Subject: Variable vacuum capacitor for our RF matching networks

Hello,

We build the matching networks that sit between a 13.56 MHz generator and a plasma chamber. We need a motor-driven variable vacuum capacitor that follows the plasma as its load changes. We would take 2,000 a year and aim to pay no more than €900 each.

It should tune from 60 pF or less up to at least 1,700 pF. It works at up to 2.5 kV peak, is tested at 4 kV peak, and carries 80 A rms continuously. Our motor runs at up to 600 rpm with 0.2 N m to spare, and must cover the whole range within 3 seconds. The setting must hold with the motor off and show no lost motion on reversal. We expect 500,000 full sweeps. People will also turn it by hand on the bench, so either end of the range must stand 1.5 N m.

One terminal bolts to a water-cooled plate, kept at 60 °C or below, with a 40 mm opening and six M5 screws on a 61 mm circle. The screws reach 5 mm into your part. The other terminal takes a copper strap with six M5 screws on a 35 mm circle. The motor drives through a hollow insulating rubber sleeve. It has eight slots at 45° for teeth 3.5 mm wide and 10 mm long, 24 mm over the tips, starting 11.5 mm out from your mounting face.

The space is 100 mm in diameter and 165 mm long, shaft included. Mass is limited to 2.5 kg. The network may be mounted in any attitude.

We understand that you are a vacuum-electronics works with machining, presswork, welding, furnaces and plating in house. You also have the usual suppliers of castings, mouldings, glass, ceramics, springs, forgings and standard hardware.

Regards,
RF hardware purchasing

## Design

**Picofarads per millimetre**

The voltage sets the gap, and the gap sets almost everything else. I design and test for 5 kV peak, a quarter above the requested test, and allow 20 kV/mm on conditioned copper in vacuum. That needs 0.25 mm. Play and out-of-round cups may take another 0.15 mm, so the gap is 0.4 mm.

Concentric cylinders that slide into each other give a capacitance that is linear with travel. With 25 cups of 0.4 mm copper, the innermost 41 mm inside and the outermost 80.2 mm outside, there are 24 gaps. Their mean radii add up to 727 mm, so they give 0.0556 × 727 / 0.4 = 101 pF per mm. An overlap of 19 mm gives 1,920 pF before strays. A stroke of 21 mm parts the rims by 2 mm at the low end.

Fewer cups would be cheaper. Keeping only the twelve widest gaps leaves 59 pF/mm, so 1,700 pF needs 29 mm of overlap and about 31 mm of stroke. A formed bellows works between about 0.8 and 1.1 of its free length, so that stroke needs one 114 mm long when extended, against 77 mm here. The capacitor would grow from 146 to over 180 mm, and the space is 165 mm. The 25 cups stay.

**Where the ceramic goes**

The two terminals need an insulator between them. One layout puts a ceramic sleeve round the electrodes. It would be about 98 mm outside and 86 mm inside, which just fits. It has 60% more ceramic in its section than a small one, and its seals would be about 92 mm across. The other layout puts the electrodes in a copper can and a short ceramic on a neck above, with the bellows running up through it. The ceramic is then 63 mm outside, 51 mm inside and 31 mm long. The price aim decides for the neck.

Between 800 °C and room temperature, copper shrinks about 0.5 mm more than alumina across 57 mm. So the ceramic never meets heavy copper. At each end a copper seal ring with a 0.5 mm wall, free over 3.2 mm, is butt-brazed to it and yields.

**One bellows, four jobs**

The bellows seals the moving side, carries its current, stops the lead screw from turning and loads the drive. It is 45 mm outside and 30 mm inside, with 18 folds in two 0.09 mm plies of 304L. Free length is 70 mm; it works from 56 to 77 mm.

*Current.* The path over the folds is 18 × 2 × 7.5 = 270 mm. In bare stainless that is about 14 milliohms at 13.56 MHz, or 90 W at 80 A. With 0.035 mm of copper on each side, two skin depths, it is about 2.5 milliohms when warm, and 16 W.

*Twist.* A hand's 1.5 N m shears the wall at its 30 mm bore by 1,500 / (2π × 15² × 0.18) = 6 MPa. A sliding key would add friction and play, so there is none. The bearing support hangs inside the folds with 0.4 mm of air a side and keeps them straight.

*Load.* Air inside the bellows presses on a mean diameter of 37.5 mm: 0.1013 × π × 18.75² = 112 N towards the base. I estimate the plated bellows at up to 4 N/mm. That leaves 84 N at greatest capacitance and makes 168 N at least. The force never reverses, so one thread flank always bears and no return spring is needed.

**Turning 21 times in two seconds**

A nut turns on a thrust ball bearing and draws an M6 × 1 screw up. At 600 rpm, 21 turns take 2.1 s. A 0.5 mm pitch would take 4.2 s. A 2 mm lead has an angle of 6.8°, about the friction angle of a well-greased thread, and could creep. At 1 mm the angle is 3.4° and the setting holds. With friction of 0.12, the torque at the thread is 168 N × 2.68 mm × 0.2 = 0.09 N m.

Nut, thread and bearing run in air, so they can be greased. The nut is phosphor bronze and forms the 12.66 mm hollow shaft. Its 12.5 mm long journal takes the sleeve's side load into the bearing support.

At greatest capacitance a washer on the screw's tip lands on a step in the nut. Two flats key it, so the nut cannot unscrew the M3 stop screw above it. At least capacitance the screw's head meets the ledge under the bearing. There 1.5 N m makes about 2.8 kN, or 170 MPa of tension in the screw's 4.6 mm neck. With the twist that is about 220 MPa combined, against some 500 MPa for 17-4PH at its softest.

The moving cups sit on a bronze tube that slides on a ground alumina pin with 0.03 mm of play. The pin centres the cups and insulates one side from the other.

**What the furnace and the price ask**

Everything in the vacuum must stand a braze near 800 °C and give off no vapour, so it is copper, phosphor bronze, stainless steel or alumina. Zinc, grease and plastic stay outside.

The cups number 50,000 a year. At even five minutes each on a lathe, one capacitor would need over two hours. I draw them from strip, with a 1.2 mm inside corner, three times the strip. Each keeps a floor that holds it round and a hole that centres it. The floors stack on each other for brazing.

Base, can, shoulder, seal rings, flange, support plate, guides, bearing support, lead screw, nut and stop washer are turned, with the seats that must run true cut in one chucking. The bellows is hydroformed from two thin tubes. The two ceramics are fired and ground. The coupling hub is outside the vacuum, so it can be a zinc die casting with drafted teeth, held by two M4 set screws. Thrust bearing, stop screw and set screws are bought.

**Order of assembly**

1. Braze fixed guide, fixed cups and pin to the base, with a jig that centres the pin. Gauge the run-out.
2. Braze moving cups, support plate and lead screw to the guide tube. Gauge them and lower them over the pin.
3. Stack bellows, can, shoulder, seal ring, ceramic, second ring, flange and bearing support. One vacuum furnace run, with a filler that melts below the one in steps 1 and 2, brazes, evacuates and seals them. Silver the outside.
4. Grease and fit bearing and nut, then washer, stop screw and hub.

Until the nut is on, air pushes the moving end down. At 0.9 mm below its lowest working position the innermost moving cup touches its neighbour's corner, so a puller in the screw's M3 thread must hold it up.

**Against the email**

- Capacitance: at least 1,700 pF is met, with 1,920 pF from overlap alone. The low end is an estimated 48 pF against 60, to be measured.
- 2.5 kV working and 4 kV test: to be tested. The nominal field is 10 kV/mm, or 16 with the gap down to 0.25 mm.
- 80 A: to be tested. I estimate about 150 °C in the lowest folds and 100 °C at the greased thread with the plate at 60 °C. The rating depends on that cooled plate. Below about 530 pF the 2.5 kV limit is reached before 80 A.
- 3 s sweep: met, 2.1 s at full speed, if the motor's starting and stopping add no more than 0.9 s. The motor must seek an end stop at 100 rpm or less, or it may jam.
- 0.2 N m: 0.09 N m at the thread; the whole drive is to be tested.
- Holding and reversal: met at the thread. It locks itself and at least 84 N seats it, against about 5 N of moving weight in any attitude. The drafted teeth may leave play in the rubber sleeve, so lost motion must be measured with the sleeve on.
- 500,000 sweeps: to be tested. I estimate about a million for the bellows; wear of the greased thread and of the dry guide tube is still to be proved.
- 1.5 N m at the stops: to be tested. The screw's neck and the bellows have margin by the sums above. The thrust bearing takes the same 2.8 kN, which must be checked against its static rating. At the other end the M3 stop screw carries the load and is the weakest piece in that path: about 1.5 kN before preload, against a proof load of 2.9 kN in class 8.8.
- Size: met, 88.9 mm across and 146 mm long.
- Mass: met, 2.2 kg.
- Interfaces: met, but for the sleeve's fit, which is to be tested. The M5 circles are 61 and 35 mm, the 28.6 mm hub passes the 40 mm opening, and the teeth start 11.5 mm out. The teeth are 23.8 mm over the tips and 3.5 mm wide where they start, and their draft narrows them to 3.15 mm at the outer end. The flange's threads are 6.2 mm deep for screws that reach 5 mm. The copper is soft after brazing, so 2 N m is the limit on the M5 screws.
- €900: not costed; that needs quotes and shop times at 2,000 a year before release. The small ceramic, drawn cups, missing spring and single sealing run serve it.

One more point is open. Only the load on the lead screw holds the nut down, so the rubber sleeve must not pull on the shaft: about 80 N lifts it at greatest capacitance. The buyer has yet to confirm that the sleeve pulls less; if not, the nut needs a retainer. And a unit that leaks is replaced, not repaired.

design.py (build123d, millimetres) builds the pieces and their assembly, and ends with product, the parts list, where each made piece names the folder of its shop programs. Its other words: bodies: what moves as one, the first standing still; joins: how the copies of a body hold; joints: a tree, each at 0 in the pose drawn; stops: copies that meet at the end of a range; couples: gears, screws, belts and cables; springs: their two ends; order: each copy with the way it comes from, and how far; show: about six seconds of the product at work; part_of: the larger machine; yearly: how many are made in a year; spec: the ratings, loads, sizes and flows of such a product; fills: oil, gas, sand, potting or vacuum in a vessel, not drawn.

FILE: design.py
"""Variable vacuum capacitor, 50 to 2,000 pF in 21 turns, tested at 5 kV peak.

A hollow nut on a thrust bearing draws a lead screw, and with it twelve copper cups, out of thirteen
fixed ones. A bellows seals the vacuum, carries the current and keeps the screw from turning; the air
inside it pushes the cups back in.
"""
from math import pi, radians, tan

from build123d import *


BRAZE_GAP = 0.06  # off the diameter of each brazed spigot
GUIDE_GAP = 0.03  # on the diameter of each fit that centres the electrodes
RUN_GAP = 0.04  # off the drive shaft, in hub and bearing
EDGE = 0.3  # broken edges
SEAM = 0.2  # chamfers that take the filler at a seam
SPIGOT_H = 2

# Envelope
CAN_D, CAN_H = 88.9, 65
CAN_WALL, CAN_SEAT_D, CAN_SEAT_H = 2, 85.5, 2.5
BASE_RIM = 3
SHOULDER_RIM, SHOULDER_H, SHOULDER_FLAT_D = 3.5, 6, 59
SHOULDER_BORE, SHOULDER_HOLLOW_D, SHOULDER_HOLLOW_H = 52, 82, 3
RING_D, RING_H = 57, 4
RING_BORE, RING_FOOT, RING_WALL, RING_SEAT = 54, 0.8, 0.5, 0.5
INSULATOR_D, INSULATOR_H, INSULATOR_EDGE = 63, 31, 0.5
INSULATOR_BORE = 51
FLANGE_D, FLANGE_H, FLANGE_ROUND = 70, 8.5, 2

# Terminals: six blind holes M5 x 0.8 (ISO 261) in each end, cut with a bottoming tap; tighten to 2 N m
BOLTS, BOLT_START, BOLT_D, BOLT_PITCH, BOLT_SINK = 6, 30, 5, 0.8, 6
FLANGE_PCD = 61
FLANGE_THREAD, FLANGE_DRILLED = 6.2, 7.4
BASE_PCD, BASE_THREAD, BASE_DRILLED = 35, 7.5, 9

# Electrodes, nested cups counted outward from 0: the even ones are fixed, the odd ones move
ELECTRODES, ELECTRODE_BORE, STRIP, CUP_ROUND = 25, 41, 0.4, 1.2
GAP, TIP_GAP = 0.4, 1.2  # 5 kV gives 12.5 kV/mm, or 20 if play and roundness take 0.15
OVERLAP, STROKE = 19, 21  # 101 pF a mm
BOSS_D, BOSS_H = 44, 10.5  # takes the base's terminal holes and centres the cups round it
PLATE_D, PLATE_H = 58, 2

# Bellows: two thin plies, bent +-215 MPa by the stroke; good for about a million full strokes
BELLOWS_D, BELLOWS_BORE, BELLOWS_FREE, BELLOWS_FOLDS, PLY, PLIES = 45, 30, 70, 18, 0.09, 2
BELLOWS_COPPER = 0.035  # plated inside and out: two skin depths at 13.56 MHz, 2.5 milliohms
CUFF_H, WELL_D, WELL_H = 2.5, 48, 4  # spigots for its two necks, and its room in the flange
CUFF_LEAD = 0.6  # leads the bearing support into the upper neck
FOLD_PLAY = 0.4  # a side, round the bearing support, which keeps the folds straight and cools them

# Guide
PIN_D, PIN_H = 12, 71
PIN_FLAT = 0.3  # vents the rooms at both ends of the pin
PIN_METAL = 0.025  # metallised on its foot
GUIDE_D, GUIDE_H, GUIDE_Z = 18, 19, 3
COLLAR_D, COLLAR_H = 21, 2
SLEEVE_PLAY = 0.25  # a side, round the support plate's sleeve: heat crosses it, and air passes along it

# Drive: lead screw M6 x 1, thrust ball bearing F8-16M, shaft 1/2 inch; thread, bearing and journal are greased
LEAD_D, LEAD_PITCH, RELIEF_D, RELIEF_H = 6, 1, 4.6, 3
HEAD_D, HEAD_H, HEAD_SEAT = 14, 5, 4
STOP_D, STOP_HEAD_D, STOP_HEAD_H, STOP_ANGLE = 3, 5.6, 2.4, 12
STOP_PITCH, STOP_L, STOP_THREAD, STOP_DRILLED = 0.5, 8, 7.5, 9
WASHER_D, WASHER_BORE, WASHER_H, WASHER_EDGE = 8.6, 3.2, 4, 0.8
KEY_W, KEY_H = 4.5, 2  # flats on the lead screw's tip, in a slot of the stop washer
BEARING_BORE, BEARING_D, BEARING_H, RACE_H, RACE_PLAY = 8, 16, 5, 1.5, 0.2
BEARING_SEAT_D = 16.4  # the thrust bearing floats in it; the nut's journal runs in it
JOURNAL_GAP, JOURNAL_H, GREASE_D, GREASE_W = 0.08, 12.5, 15.5, 4
SUPPORT_HEAD_D = 31.5
SUPPORT_HEAD_H, SUPPORT_H, SUPPORT_BORE, SUPPORT_NOSE = 2.5, 57, 24, 1.5
LEDGE_H, LEDGE_BORE, BEARING_DEPTH = 2, 6.6, 18
VENTS, VENT_D, VENT_PCD = 2, 2.5, 21
SHAFT_D, SHAFT_BORE, SHAFT_OUT = 12.7, 9, 25
NUT_THREAD = 10  # from the nut's shoulder to the step that stops the screw

# Coupling hub
HUB_D, HUB_BASE_H, HUB_PARTING, HUB_ROUND, HUB_ANGLE = 28.6, 10, 6.5, 0.4, 7
TEETH, TOOTH_H, TOOTH_W, TIP_D, ROOT_D, TIP_CHAMFER = 8, 10, 3.5, 23.8, 18, 0.9
MARKS, MARK_D, MARK_PCD, MARK_RING_D, MARK_DEPTH = 4, 3.2, 24, 15.8, 0.2  # left by the ejectors
DRAFT, CORE_DRAFT, RIM_DRAFT = 1, 2, 5
HUB_GAP, POCKETS, POCKET_D, POCKET_BORE, POCKET_H, BOSS_W = 1.5, 4, 24.6, 17, 7.5, 8
SET_D, SET_PITCH, SET_L, SET_Z, SET_ANGLES = 4, 0.7, 6, 5, (45, 135)

# Heights above the base's terminal face, at greatest capacitance
SHOULDER_Z = BASE_RIM + CAN_H
RING_Z = SHOULDER_Z + SHOULDER_H
INSULATOR_Z = RING_Z + RING_H
FLANGE_Z = INSULATOR_Z + INSULATOR_H + RING_H - RING_SEAT
TOP_Z = FLANGE_Z + FLANGE_H
BEARING_Z = TOP_Z - BEARING_DEPTH
NUT_Z = BEARING_Z + BEARING_H
NUT_H = TOP_Z + SHAFT_OUT - NUT_Z
STOP_Z = NUT_Z + NUT_THREAD
FIXED, MOVING = range(0, ELECTRODES, 2), range(1, ELECTRODES, 2)
BORES = [ELECTRODE_BORE + 2 * (STRIP + GAP) * k for k in range(ELECTRODES)]
ROUND_BOSS = [k for k in reversed(FIXED) if BORES[k] - 4 * CUP_ROUND > BOSS_D]
ON_BOSS = [k for k in reversed(FIXED) if k not in ROUND_BOSS]
BASE_H = BASE_RIM + SPIGOT_H
FLOORS = {k: z + n * STRIP for z, cups in ((BASE_H, ROUND_BOSS), (BOSS_H, ON_BOSS)) for n, k in enumerate(cups)}
MOVING_RIM_Z = FLOORS[0] + TIP_GAP
FIXED_RIM_Z = MOVING_RIM_Z + OVERLAP
TUBE_Z = FIXED_RIM_Z + TIP_GAP
FLOORS |= {k: TUBE_Z + n * STRIP for n, k in enumerate(MOVING, 1)}
HEIGHTS = [FIXED_RIM_Z - FLOORS[k] if k in FIXED else FLOORS[k] - MOVING_RIM_Z for k in range(ELECTRODES)]
HOLES = [BOSS_D if k in ROUND_BOSS else GUIDE_D for k in range(ELECTRODES)]
PLATE_Z = FLOORS[MOVING[-1]]
BELLOWS_Z = PLATE_Z + PLATE_H
BELLOWS_H = FLANGE_Z + WELL_H - BELLOWS_Z
CUFF_D = BELLOWS_BORE - 2 * BELLOWS_COPPER - BRAZE_GAP
PIN_FOOT_D = PIN_D - 2 * PIN_METAL - GUIDE_GAP
SUPPORT_D = BELLOWS_BORE - 2 * FOLD_PLAY
SUPPORT_NECK = FLANGE_H - WELL_H + CUFF_H
JOURNAL_D = BEARING_SEAT_D - JOURNAL_GAP
LEAD_Z = BEARING_Z - LEDGE_H - STROKE - HEAD_H
LEAD_H = STOP_Z + KEY_H - LEAD_Z
TUBE_H = LEAD_Z + HEAD_SEAT - TUBE_Z
SLEEVE_D, SLEEVE_H = SUPPORT_BORE - 2 * SLEEVE_PLAY, TUBE_Z + TUBE_H - PLATE_Z

UP = (Align.CENTER, Align.CENTER, Align.MIN)


def boss(d, z0, z1, mode=Mode.ADD):
    """A round feature from z0 up to z1."""
    with Locations((0, 0, z0)):
        Cylinder(d / 2, z1 - z0, align=UP, mode=mode)


def bore(d, z0, z1):
    boss(d, z0, z1, Mode.SUBTRACT)


def taper(d0, d1, z0, z1, mode=Mode.ADD):
    """A cone from d0 at z0 up to d1 at z1."""
    with Locations((0, 0, z0)):
        Cone(d0 / 2, d1 / 2, z1 - z0, align=UP, mode=mode)


def rims(piece, *places):
    """The round edges at these (diameter, height)."""
    return [edge for edge in piece.edges().filter_by(GeomType.CIRCLE)
            if any(abs(2 * edge.radius - d) + abs(edge.arc_center.Z - z) < 0.01 for d, z in places)]


def drafted(d, height, angle=DRAFT):
    return d - 2 * height * tan(radians(angle))


def terminal_holes(face, circle, thread, drilled):
    """Flat-bottomed, so that they stay clear of the vacuum."""
    with Locations(face), PolarLocations(circle / 2, BOLTS, BOLT_START):
        bore(BOLT_D - BOLT_PITCH, -drilled, 0)
        bore(BOLT_D, -thread, 0)
        taper(BOLT_D, BOLT_SINK, (BOLT_D - BOLT_SINK) / 2, 0, Mode.SUBTRACT)


def make_base_plate():
    """The fixed terminal. Ten cups are stacked round its boss, and three on it."""
    with BuildPart() as base:
        boss(CAN_D, 0, BASE_RIM)
        boss(CAN_SEAT_D - BRAZE_GAP, BASE_RIM, BASE_H)
        boss(BOSS_D - GUIDE_GAP, BASE_H, BOSS_H)
        chamfer(rims(base, (CAN_D, 0), (BOSS_D - GUIDE_GAP, BOSS_H)), EDGE)
        chamfer(rims(base, (CAN_D, BASE_RIM)), SEAM)
        bore(GUIDE_D, GUIDE_Z, BOSS_H)
        terminal_holes(Rot(X=180), BASE_PCD, BASE_THREAD, BASE_DRILLED)
    return base.part


def make_can():
    with BuildPart() as can:
        boss(CAN_D, 0, CAN_H)
        chamfer(rims(can, (CAN_D, 0), (CAN_D, CAN_H)), SEAM)
        bore(CAN_D - 2 * CAN_WALL, 0, CAN_H)
        bore(CAN_SEAT_D, 0, CAN_SEAT_H)
        bore(CAN_SEAT_D, CAN_H - CAN_SEAT_H, CAN_H)
    return can.part


def make_shoulder():
    """The conical lid of the can."""
    with BuildPart() as shoulder:
        boss(CAN_D, 0, SHOULDER_RIM)
        chamfer(rims(shoulder, (CAN_D, 0)), SEAM)
        taper(CAN_D, SHOULDER_FLAT_D, SHOULDER_RIM, SHOULDER_H)
        boss(CAN_SEAT_D - BRAZE_GAP, -SPIGOT_H, 0)
        boss(RING_BORE - BRAZE_GAP, SHOULDER_H, SHOULDER_H + RING_FOOT)
        bore(SHOULDER_HOLLOW_D, -SPIGOT_H, 0)
        taper(SHOULDER_HOLLOW_D, SHOULDER_BORE, 0, SHOULDER_HOLLOW_H, Mode.SUBTRACT)
        bore(SHOULDER_BORE, SHOULDER_HOLLOW_H, SHOULDER_H + RING_FOOT)
        chamfer(rims(shoulder, (SHOULDER_BORE, SHOULDER_H + RING_FOOT)), EDGE)
    return shoulder.part


def make_seal_ring():
    """A thin wall on a flat foot. Its edge is butt-brazed to the ceramic, and the wall yields as the two cool."""
    with BuildPart() as ring:
        boss(RING_D, 0, RING_H)
        bore(RING_BORE, 0, RING_H)
        bore(RING_D - 2 * RING_WALL, RING_FOOT, RING_H)
        chamfer(rims(ring, (RING_D, 0), (RING_BORE, 0)), SEAM)
    return ring.part


def make_insulator():
    with BuildPart() as insulator:
        boss(INSULATOR_D, 0, INSULATOR_H)
        bore(INSULATOR_BORE, 0, INSULATOR_H)
        chamfer(insulator.edges().filter_by(GeomType.CIRCLE), INSULATOR_EDGE)
    return insulator.part


def make_flange():
    """The moving side's terminal, with a seat for the seal ring and a well for the bellows."""
    with BuildPart() as flange:
        boss(FLANGE_D, 0, FLANGE_H)
        fillet(rims(flange, (FLANGE_D, 0)), FLANGE_ROUND)
        bore(RING_D + BRAZE_GAP, 0, RING_SEAT)
        bore(WELL_D, 0, WELL_H)
        bore(BELLOWS_BORE, 0, FLANGE_H)
        bore(SUPPORT_HEAD_D, FLANGE_H - SUPPORT_HEAD_H, FLANGE_H)
        chamfer(rims(flange, (FLANGE_D, FLANGE_H), (WELL_D, RING_SEAT)), EDGE)
        chamfer(rims(flange, (SUPPORT_HEAD_D, FLANGE_H)), SEAM)
        terminal_holes(Pos(Z=FLANGE_H), FLANGE_PCD, FLANGE_THREAD, FLANGE_DRILLED)
    return flange.part


def make_electrode(k):
    """The k-th cup from the inside, drawn and sized round within 0.05. Its floor keeps it so, and the hole centres it."""
    outside = BORES[k] + 2 * STRIP
    with BuildPart() as cup:
        boss(outside, 0, HEIGHTS[k])
        bore(BORES[k], STRIP, HEIGHTS[k])
        fillet(rims(cup, (BORES[k], STRIP)), CUP_ROUND)
        fillet(rims(cup, (outside, 0)), CUP_ROUND + STRIP)
        bore(HOLES[k], 0, STRIP)
    return cup.part


def make_support_plate():
    """Backs the moving cups and takes the bellows' lower neck. Its sleeve leads their heat into the bearing support."""
    with BuildPart() as plate:
        boss(PLATE_D, 0, PLATE_H)
        boss(CUFF_D, PLATE_H, PLATE_H + CUFF_H)
        boss(SLEEVE_D, PLATE_H + CUFF_H, SLEEVE_H)
        bore(GUIDE_D, 0, SLEEVE_H)
        chamfer(rims(plate, (PLATE_D, PLATE_H), (CUFF_D, PLATE_H + CUFF_H), (SLEEVE_D, SLEEVE_H), (GUIDE_D, 0)), EDGE)
    return plate.part


def make_centre_pin():
    with BuildPart() as pin:
        boss(PIN_FOOT_D, 0, GUIDE_H)
        boss(PIN_D - GUIDE_GAP, GUIDE_H, PIN_H)
        chamfer(rims(pin, (PIN_FOOT_D, 0), (PIN_D - GUIDE_GAP, PIN_H)), EDGE)
        split(bisect_by=Plane.YZ.offset(PIN_D / 2 - PIN_FLAT), keep=Keep.BOTTOM)
    return pin.part


def make_fixed_guide():
    with BuildPart() as guide:
        boss(GUIDE_D - GUIDE_GAP, 0, GUIDE_H)
        chamfer(guide.edges().filter_by(GeomType.CIRCLE), EDGE)
        bore(PIN_D, 0, GUIDE_H)
    return guide.part


def make_guide_tube():
    """Slides on the pin; the moving cups and the support plate are stacked on its collar."""
    with BuildPart() as tube:
        boss(COLLAR_D, -COLLAR_H, 0)
        boss(GUIDE_D - GUIDE_GAP, 0, TUBE_H)
        bore(PIN_D, -COLLAR_H, TUBE_H)
        bore(HEAD_D, TUBE_H - HEAD_SEAT, TUBE_H)
        chamfer(rims(tube, (GUIDE_D - GUIDE_GAP, TUBE_H), (COLLAR_D, -COLLAR_H), (PIN_D, -COLLAR_H)), EDGE)
    return tube.part


def make_lead_screw():
    """Its head seals the guide tube, and meets the bearing ledge at least capacitance."""
    with BuildPart() as screw:
        boss(HEAD_D - BRAZE_GAP, 0, HEAD_H)
        chamfer(screw.edges().filter_by(GeomType.CIRCLE), EDGE)
        boss(RELIEF_D, HEAD_H, HEAD_H + RELIEF_H)
        boss(LEAD_D, HEAD_H + RELIEF_H, LEAD_H)
        chamfer(rims(screw, (LEAD_D, LEAD_H)), (LEAD_D - RELIEF_D) / 2)
        bore(STOP_D - STOP_PITCH, LEAD_H - STOP_DRILLED, LEAD_H)
        bore(STOP_D, LEAD_H - STOP_THREAD, LEAD_H)
        with Locations((0, 0, LEAD_H - KEY_H)), GridLocations(0, KEY_W - RUN_GAP + LEAD_D, 1, 2):
            Box(LEAD_D, LEAD_D, KEY_H, align=UP, mode=Mode.SUBTRACT)
    return screw.part


def make_bellows():
    # Folds and necks are drawn as the plain tube that they fill
    with BuildPart() as bellows:
        boss(BELLOWS_D, 0, BELLOWS_H)
        bore(BELLOWS_BORE, 0, BELLOWS_H)
    return bellows.part


def make_bearing_support():
    """Hangs from the flange as a guide inside the bellows, which breathes through the holes under the hub."""
    with BuildPart() as support:
        boss(SUPPORT_HEAD_D - BRAZE_GAP, -SUPPORT_HEAD_H, 0)
        chamfer(support.edges().filter_by(GeomType.CIRCLE), SEAM)
        boss(CUFF_D, CUFF_LEAD - SUPPORT_NECK, -SUPPORT_HEAD_H)
        taper(SUPPORT_D, CUFF_D, -SUPPORT_NECK, CUFF_LEAD - SUPPORT_NECK)
        boss(SUPPORT_D, -SUPPORT_H, -SUPPORT_NECK)
        fillet(rims(support, (SUPPORT_D, -SUPPORT_H)), SUPPORT_NOSE)
        bore(BEARING_SEAT_D, -BEARING_DEPTH, 0)
        bore(LEDGE_BORE, -SUPPORT_H, 0)
        bore(SUPPORT_BORE, -SUPPORT_H, -BEARING_DEPTH - LEDGE_H)
        chamfer(rims(support, (BEARING_SEAT_D, 0), (SUPPORT_BORE, -SUPPORT_H)), EDGE)
        with PolarLocations(VENT_PCD / 2, VENTS):
            bore(VENT_D, -BEARING_DEPTH - LEDGE_H, 0)
    return support.part


def make_adjusting_nut():
    """The hollow drive shaft. Its journal takes the coupling's side load into the bearing support."""
    with BuildPart() as nut:
        boss(JOURNAL_D, 0, (JOURNAL_H - GREASE_W) / 2)
        boss(GREASE_D, 0, JOURNAL_H)
        boss(JOURNAL_D, (JOURNAL_H + GREASE_W) / 2, JOURNAL_H)
        boss(SHAFT_D - RUN_GAP, JOURNAL_H, NUT_H)
        boss(BEARING_BORE - RUN_GAP, -RACE_H, 0)
        bore(LEAD_D, -RACE_H, NUT_THREAD)
        bore(SHAFT_BORE, NUT_THREAD, NUT_H)
        chamfer(rims(nut, (SHAFT_D - RUN_GAP, NUT_H), (SHAFT_BORE, NUT_H), (JOURNAL_D, 0), (JOURNAL_D, JOURNAL_H)), EDGE)
    return nut.part


def hub_pocket():
    """Cores the hub's base out from below, between two bosses."""
    with BuildPart() as pocket:
        with BuildSketch():
            Circle(POCKET_D / 2)
            Circle(POCKET_BORE / 2, mode=Mode.SUBTRACT)
            with Locations(Rot(Z=SET_ANGLES[0]) * Pos(BOSS_W / 2, BOSS_W / 2)):
                Rectangle(HUB_D, HUB_D, align=Align.MIN, mode=Mode.INTERSECT)
        extrude(amount=POCKET_H)
        draft(pocket.faces().filter_by(Plane.XY, reverse=True), Plane.XY, CORE_DRAFT)
        fillet(pocket.edges().filter_by_position(Axis.Z, HUB_ROUND, POCKET_H), 2 * HUB_ROUND)
    return pocket.part


def hub_casting():
    """The coupling hub without its bore and screw holes."""
    top = HUB_BASE_H + TOOTH_H
    with BuildPart() as hub:
        with BuildSketch(Plane.XY.offset(HUB_BASE_H)):
            Circle(ROOT_D / 2)
            with PolarLocations(ROOT_D / 2, TEETH):
                Rectangle(TIP_D - ROOT_D, TOOTH_W)
            Circle(TIP_D / 2, mode=Mode.INTERSECT)
        extrude(amount=TOOTH_H)
        draft(hub.faces().filter_by(Plane.XY, reverse=True), Plane.XY.offset(HUB_BASE_H), DRAFT)
        chamfer(rims(hub, (drafted(TIP_D, TOOTH_H), top)), TIP_CHAMFER)
        fillet(hub.edges().filter_by_position(Axis.Z, HUB_BASE_H + HUB_ROUND, top), HUB_ROUND)
        rim_d = drafted(HUB_D, HUB_BASE_H - HUB_PARTING, RIM_DRAFT)
        taper(HUB_D, rim_d, HUB_PARTING, HUB_BASE_H)
        taper(drafted(HUB_D, HUB_PARTING), HUB_D, 0, HUB_PARTING)
        fillet(hub.edges().group_by(Axis.Z)[0] + hub.edges().filter_by_position(Axis.Z, HUB_BASE_H - 0.1, HUB_BASE_H + 0.1), EDGE)
        with PolarLocations(MARK_PCD / 2, MARKS, -180 / TEETH):
            bore(MARK_D, HUB_BASE_H - MARK_DEPTH, HUB_BASE_H)
        bore(MARK_RING_D, top - MARK_DEPTH, top)
        with PolarLocations(0, POCKETS):
            add(hub_pocket(), mode=Mode.SUBTRACT)
    return hub.part


def make_coupling_hub():
    with BuildPart() as hub:
        add(hub_casting())
        bore(SHAFT_D, 0, HUB_BASE_H + TOOTH_H)
        with Locations(*[Pos(Z=SET_Z) * Rot(Z=angle) * Rot(Y=90) for angle in SET_ANGLES]):
            bore(SET_D, 0, HUB_D)
    return hub.part


def make_housing_race():
    # Cage and balls are drawn as a plain ring on this race
    with BuildPart() as race:
        boss(BEARING_D, 0, RACE_H)
        chamfer(rims(race, (BEARING_D, 0)), EDGE)
        boss(BEARING_D - 2 * RACE_PLAY, RACE_H, BEARING_H - RACE_H)
        bore(BEARING_BORE + RACE_PLAY, 0, BEARING_H)
    return race.part


def make_shaft_race():
    with BuildPart() as race:
        boss(BEARING_D - RACE_PLAY, BEARING_H - RACE_H, BEARING_H)
        bore(BEARING_BORE, 0, BEARING_H)
        chamfer(rims(race, (BEARING_BORE, BEARING_H)), EDGE)
    return race.part


def make_stop_washer():
    """Lands on the step in the nut at greatest capacitance. Its slot keeps the nut's drag off the stop screw."""
    with BuildPart() as washer:
        boss(WASHER_D, 0, WASHER_H)
        chamfer(rims(washer, (WASHER_D, WASHER_H)), WASHER_EDGE)
        bore(WASHER_BORE, 0, WASHER_H)
        Box(2 * WASHER_D, KEY_W, KEY_H, align=UP, mode=Mode.SUBTRACT)
    return washer.part


def make_stop_screw():
    crown, cross, slot, deep = 1.2, 3.5, 0.9, 1.6
    with BuildPart() as screw:
        boss(STOP_HEAD_D, 0, STOP_HEAD_H)
        fillet(rims(screw, (STOP_HEAD_D, STOP_HEAD_H)), crown)
        boss(STOP_D, -STOP_L, 0)
        with BuildSketch(Plane.XY.offset(STOP_HEAD_H)):
            Rectangle(cross, slot)
            Rectangle(slot, cross)
        extrude(amount=-deep, mode=Mode.SUBTRACT)
    return screw.part


def make_set_screw():
    key, deep, point = 2, 2.3, 0.5
    with BuildPart() as screw:
        boss(SET_D, -SET_L, 0)
        chamfer(rims(screw, (SET_D, -SET_L)), point)
        with BuildSketch():
            RegularPolygon(key / 2, 6, major_radius=False)
        extrude(amount=-deep, mode=Mode.SUBTRACT)
    return screw.part


if __name__ == "__main__":
    seal_ring, set_screw = make_seal_ring(), make_set_screw()
    hub_place = Location((0, 0, TOP_Z + HUB_GAP), (0, 0, HUB_ANGLE))
    set_places = [hub_place * Rot(Z=angle) * Location(((SHAFT_D - RUN_GAP) / 2 + SET_L, 0, SET_Z), (0, 90, 0))
                  for angle in SET_ANGLES]
    assembly = Compound(children=[
        Location((0, 0, 0)) * make_base_plate(),  # Base plate-1
        Location((0, 0, BASE_RIM)) * make_can(),  # Can-1
        Location((0, 0, SHOULDER_Z)) * make_shoulder(),  # Shoulder-1
        Location((0, 0, RING_Z)) * seal_ring,  # Seal ring-1
        Location((0, 0, INSULATOR_Z)) * make_insulator(),  # Insulator-1
        Location((0, 0, FLANGE_Z + RING_SEAT), (180, 0, 0)) * seal_ring,  # Seal ring-2
        Location((0, 0, FLANGE_Z)) * make_flange(),  # Flange-1
        Location((0, 0, TOP_Z)) * make_bearing_support(),  # Bearing support-1
        Location((0, 0, GUIDE_Z)) * make_fixed_guide(),  # Fixed guide-1
        Location((0, 0, GUIDE_Z)) * make_centre_pin(),  # Centre pin-1
        Location((0, 0, FLOORS[0])) * make_electrode(0),  # Fixed electrode 0-1
        Location((0, 0, FLOORS[1]), (180, 0, 0)) * make_electrode(1),  # Moving electrode 1-1
        Location((0, 0, FLOORS[2])) * make_electrode(2),  # Fixed electrode 2-1
        Location((0, 0, FLOORS[3]), (180, 0, 0)) * make_electrode(3),  # Moving electrode 3-1
        Location((0, 0, FLOORS[4])) * make_electrode(4),  # Fixed electrode 4-1
        Location((0, 0, FLOORS[5]), (180, 0, 0)) * make_electrode(5),  # Moving electrode 5-1
        Location((0, 0, FLOORS[6])) * make_electrode(6),  # Fixed electrode 6-1
        Location((0, 0, FLOORS[7]), (180, 0, 0)) * make_electrode(7),  # Moving electrode 7-1
        Location((0, 0, FLOORS[8])) * make_electrode(8),  # Fixed electrode 8-1
        Location((0, 0, FLOORS[9]), (180, 0, 0)) * make_electrode(9),  # Moving electrode 9-1
        Location((0, 0, FLOORS[10])) * make_electrode(10),  # Fixed electrode 10-1
        Location((0, 0, FLOORS[11]), (180, 0, 0)) * make_electrode(11),  # Moving electrode 11-1
        Location((0, 0, FLOORS[12])) * make_electrode(12),  # Fixed electrode 12-1
        Location((0, 0, FLOORS[13]), (180, 0, 0)) * make_electrode(13),  # Moving electrode 13-1
        Location((0, 0, FLOORS[14])) * make_electrode(14),  # Fixed electrode 14-1
        Location((0, 0, FLOORS[15]), (180, 0, 0)) * make_electrode(15),  # Moving electrode 15-1
        Location((0, 0, FLOORS[16])) * make_electrode(16),  # Fixed electrode 16-1
        Location((0, 0, FLOORS[17]), (180, 0, 0)) * make_electrode(17),  # Moving electrode 17-1
        Location((0, 0, FLOORS[18])) * make_electrode(18),  # Fixed electrode 18-1
        Location((0, 0, FLOORS[19]), (180, 0, 0)) * make_electrode(19),  # Moving electrode 19-1
        Location((0, 0, FLOORS[20])) * make_electrode(20),  # Fixed electrode 20-1
        Location((0, 0, FLOORS[21]), (180, 0, 0)) * make_electrode(21),  # Moving electrode 21-1
        Location((0, 0, FLOORS[22])) * make_electrode(22),  # Fixed electrode 22-1
        Location((0, 0, FLOORS[23]), (180, 0, 0)) * make_electrode(23),  # Moving electrode 23-1
        Location((0, 0, FLOORS[24])) * make_electrode(24),  # Fixed electrode 24-1
        Location((0, 0, PLATE_Z)) * make_support_plate(),  # Support plate-1
        Location((0, 0, TUBE_Z)) * make_guide_tube(),  # Guide tube-1
        Location((0, 0, LEAD_Z)) * make_lead_screw(),  # Lead screw-1
        Location((0, 0, BELLOWS_Z)) * make_bellows(),  # Bellows-1
        Location((0, 0, BEARING_Z)) * make_housing_race(),  # Bearing housing race-1
        Location((0, 0, BEARING_Z)) * make_shaft_race(),  # Bearing shaft race-1
        Location((0, 0, NUT_Z)) * make_adjusting_nut(),  # Adjusting nut-1
        Location((0, 0, STOP_Z)) * make_stop_washer(),  # Stop washer-1
        Location((0, 0, STOP_Z + WASHER_H), (0, 0, STOP_ANGLE)) * make_stop_screw(),  # Stop screw-1
        hub_place * make_coupling_hub(),  # Coupling hub-1
        *[place * set_screw for place in set_places],  # Set screw
    ])

COPPER, ALUMINA, BEARING = "copper OFHC", "ceramic Al2O3", "thrust ball bearing F8-16M 8 x 16 x 5"
STAINLESS, SILVERED = "stainless steel 17-4PH", "#a09b92 silver"
NAMES = [f"{'Moving' if k in MOVING else 'Fixed'} electrode {k}" for k in range(ELECTRODES)]
FIXED_SET, MOVING_SET = [f"{NAMES[k]}-1" for k in FIXED], [f"{NAMES[k]}-1" for k in MOVING]
FULL_TURN = 360 * STROKE / LEAD_PITCH
AIR_LOAD = round(0.1013 * pi * ((BELLOWS_D + BELLOWS_BORE) / 4) ** 2)  # newtons, from the air inside the bellows


def thread(male, d, pitch, z0, z1):
    return {"male": male, "d": d, "pitch": pitch, "from": [0, 0, z0], "to": [0, 0, z1]}


def stacked(*copies):
    """One step for each copy, along the axis from above."""
    return [{"put": [copy], "from": [0, 0, 1], "travel": TOP_Z} for copy in copies]


product = {
    "name": "Variable vacuum capacitor",
    "yearly": 2000,
    "part_of": "RF matching network",
    "pieces": {
        "Base plate": {"folder": "base_plate", "material": COPPER, "finish": SILVERED},
        "Can": {"folder": "can", "material": COPPER, "finish": SILVERED},
        "Shoulder": {"folder": "shoulder", "material": COPPER, "finish": SILVERED},
        "Seal ring": {"folder": "seal_ring", "material": COPPER, "finish": SILVERED},
        "Insulator": {"folder": "insulator", "material": ALUMINA, "finish": "white glaze"},
        "Flange": {"folder": "flange", "material": COPPER, "finish": SILVERED},
        "Bearing support": {"folder": "bearing_support", "material": COPPER, "finish": SILVERED},
        "Fixed guide": {"folder": "fixed_guide", "material": COPPER, "finish": "copper"},
        "Centre pin": {"folder": "centre_pin", "material": ALUMINA, "finish": "white ceramic"},
        **{name: {"folder": f"electrode_{k:02}", "material": COPPER, "finish": "copper"} for k, name in enumerate(NAMES)},
        "Support plate": {"folder": "support_plate", "material": COPPER, "finish": "copper"},
        "Guide tube": {"folder": "guide_tube", "material": "phosphor bronze", "finish": "bronze"},
        "Lead screw": {"folder": "lead_screw", "material": STAINLESS, "finish": "stainless steel",
                       "threads": [thread(True, LEAD_D, LEAD_PITCH, LEAD_H, HEAD_H + RELIEF_H),
                                   thread(False, STOP_D, STOP_PITCH, LEAD_H, LEAD_H - STOP_THREAD)]},
        "Bellows": {"folder": "bellows", "material": "stainless steel 304L", "finish": "copper"},
        "Adjusting nut": {"folder": "adjusting_nut", "material": "phosphor bronze", "finish": "nickel",
                          "threads": [thread(False, LEAD_D, LEAD_PITCH, -RACE_H, NUT_THREAD)]},
        "Coupling hub": {"folder": "coupling_hub", "material": "zinc", "finish": "#858b92 zinc"},
        "Bearing housing race": {"bought": BEARING, "material": "bearing steel 100Cr6", "finish": "steel", "grams": 2.6},
        "Bearing shaft race": {"bought": BEARING, "material": "bearing steel 100Cr6", "finish": "steel", "grams": 1.4},
        "Stop washer": {"folder": "stop_washer", "material": STAINLESS, "finish": "stainless steel"},
        "Stop screw": {"bought": "ISO7045 M3x8", "finish": "#8a8248 zinc steel"},  # class 8.8
        "Set screw": {"bought": "ISO4026 M4x6"},
    },
    "bodies": {
        "frame": ["Base plate-1"],
        "shaft": ["Adjusting nut-1", "Bearing shaft race-1", "Coupling hub-1", "Set screw-1", "Set screw-2"],
        "plunger": ["Support plate-1", "Guide tube-1", "Lead screw-1", "Stop washer-1", "Stop screw-1", *MOVING_SET],
    },
    "joins": [  # brazes: silver-copper filler, in a vacuum furnace that evacuates the body as it seals it
        *[[f"{NAMES[k]}-1", "Base plate-1", "braze"] for k in ROUND_BOSS + ON_BOSS[:1]],
        *[[f"{NAMES[k]}-1", "Fixed guide-1", "braze"] for k in ON_BOSS],
        *[[copy, "Guide tube-1", "braze"] for copy in [*MOVING_SET, "Support plate-1"]],
        *[[f"{NAMES[a]}-1", f"{NAMES[b]}-1", "braze"]  # floor to floor
          for cups in (ROUND_BOSS, ON_BOSS, MOVING) for a, b in zip(cups, cups[1:])],
        *[[copy, "Base plate-1", "braze"] for copy in ["Fixed guide-1", "Can-1"]],
        *[[copy, "Flange-1", "braze"] for copy in ["Seal ring-2", "Bearing support-1", "Bellows-1"]],
        ["Bellows-1", "Bearing support-1", "braze"],
        [MOVING_SET[-1], "Support plate-1", "braze"],
        ["Centre pin-1", "Fixed guide-1", "braze"],
        ["Lead screw-1", "Guide tube-1", "braze"],
        ["Shoulder-1", "Can-1", "braze"],
        ["Seal ring-1", "Shoulder-1", "braze"],
        ["Insulator-1", "Seal ring-1", "braze"],
        ["Insulator-1", "Seal ring-2", "braze"],
        ["Stop screw-1", "Lead screw-1", "glue"],  # thread locker
        *[[copy, "Coupling hub-1", "glue"] for copy in ["Set screw-1", "Set screw-2"]],  # thread locker
    ],
    # The air load holds the shaft down on its bearing. The guided bellows keeps the plunger from turning: 8 MPa at 2 N m
    "joints": [
        {"name": "tune", "type": "hinge", "on": "frame", "moves": "shaft", "at": [0, 0, NUT_Z], "axis": [0, 0, -1],
         "range": [0, FULL_TURN]},
        {"name": "stroke", "type": "slide", "on": "frame", "moves": "plunger", "at": [0, 0, PLATE_Z], "axis": [0, 0, 1],
         "range": [0, STROKE]},
    ],
    "couples": [{"follows": "stroke", "drive": "tune", "ratio": LEAD_PITCH / 360,
                 "between": ["Lead screw-1", "Adjusting nut-1"]}],
    "stops": [{"joint": "stroke", "at": 0, "between": ["Stop washer-1", "Adjusting nut-1"]},
              {"joint": "stroke", "at": STROKE, "between": ["Lead screw-1", "Bearing support-1"]}],
    # The bellows stretches from body to body; each neck is brazed vacuum-tight on its spigot in the sealing run
    "springs": [{"copy": "Bellows-1", "from": ["frame", [0, 0, FLANGE_Z + WELL_H]], "to": ["plunger", [0, 0, BELLOWS_Z]],
                 "brazed_to": ["Bearing support-1", "Support plate-1"]}],
    "fills": [{"in": "Can-1", "of": "vacuum", "litres": 0.28}],
    # Both ends are brazed first, with a hotter filler and a jig that centres the pin, and gauged for run-out.
    # In the sealing run a plug in the journal's bore centres the flange on the lead screw, and holds the bellows
    # at its free length. Nut and screws are turned in, not pushed
    "order": [
        {"group": "fixed end", "steps": stacked("Base plate-1", "Fixed guide-1", *reversed(FIXED_SET), "Centre pin-1")},
        {"group": "moving end", "steps": stacked("Guide tube-1", *MOVING_SET, "Support plate-1", "Lead screw-1")},
        {"group": "sealed body", "steps": stacked(
            "@fixed end", "@moving end", "Bellows-1", "Can-1", "Shoulder-1", "Seal ring-1", "Insulator-1",
            "Seal ring-2", "Flange-1", "Bearing support-1")},
        {"put": ["@sealed body"]},
        {"put": ["Bearing housing race-1", "Bearing shaft race-1"], "from": [0, 0, 1], "travel": STROKE},
        *stacked("Adjusting nut-1", "Stop washer-1", "Stop screw-1", "Coupling hub-1"),
        *[{"put": [f"Set screw-{n}"], "from": list(Vector(1, 0).rotate(Axis.Z, HUB_ANGLE + angle)), "travel": 2 * SET_L}
          for n, angle in enumerate(SET_ANGLES, 1)],
    ],
    "show": [{"move": {"tune": 180}, "seconds": 1.5}, {"move": {"tune": FULL_TURN}, "seconds": 2.5},
             {"move": {"tune": 0}, "seconds": 2.5}],
    "spec": {
        "size": [CAN_D, CAN_D, TOP_Z + SHAFT_OUT], "grams": 2200, "pF": [50, 2000], "rpm": 600,
        "homing_rpm": 100,  # the motor seeks a stop no faster, so that it can back off again
        "volts": 3000,  # peak RF between the terminals, not a supply
        "rf_amps": 100,  # rms at 13.56 MHz with a cooled flange; above 550 pF this is the limit, not the volts
        "vacuum": ["Base plate-1", "Can-1", "Shoulder-1", "Seal ring-1", "Insulator-1", "Seal ring-2", "Flange-1",
                   "Bellows-1", "Support plate-1", "Guide tube-1", "Lead screw-1", "Fixed guide-1", "Centre pin-1",
                   "Bearing support-1", *FIXED_SET, *MOVING_SET],
        "mbar": 1e-6,
        "flows": [{"of": "air", "bar": 0, "bore": VENT_D,  # the bellows breathes
                   "in": [VENT_PCD / 2, 0, TOP_Z - 1], "out": [(SUPPORT_BORE + SUPPORT_D) / 4, 0, TOP_Z - SUPPORT_H - 1]}],
        "mates": [["Flange-1", f"PCD {FLANGE_PCD}"], ["Flange-1", "M5"], ["Base plate-1", f"PCD {BASE_PCD}"],
                  ["Base plate-1", "M5"]],
        "loads": [{"on": "Support plate-1", "newtons": AIR_LOAD, "way": [0, 0, -1]},
                  {"joint": "tune", "newton_metres": 2}],  # a hand on the hub, against either stop
        "work": [{"drive": "tune", "by": "motor", "out": "stroke", "travel": STROKE, "newtons": AIR_LOAD, "rated": 400}],
    },
}
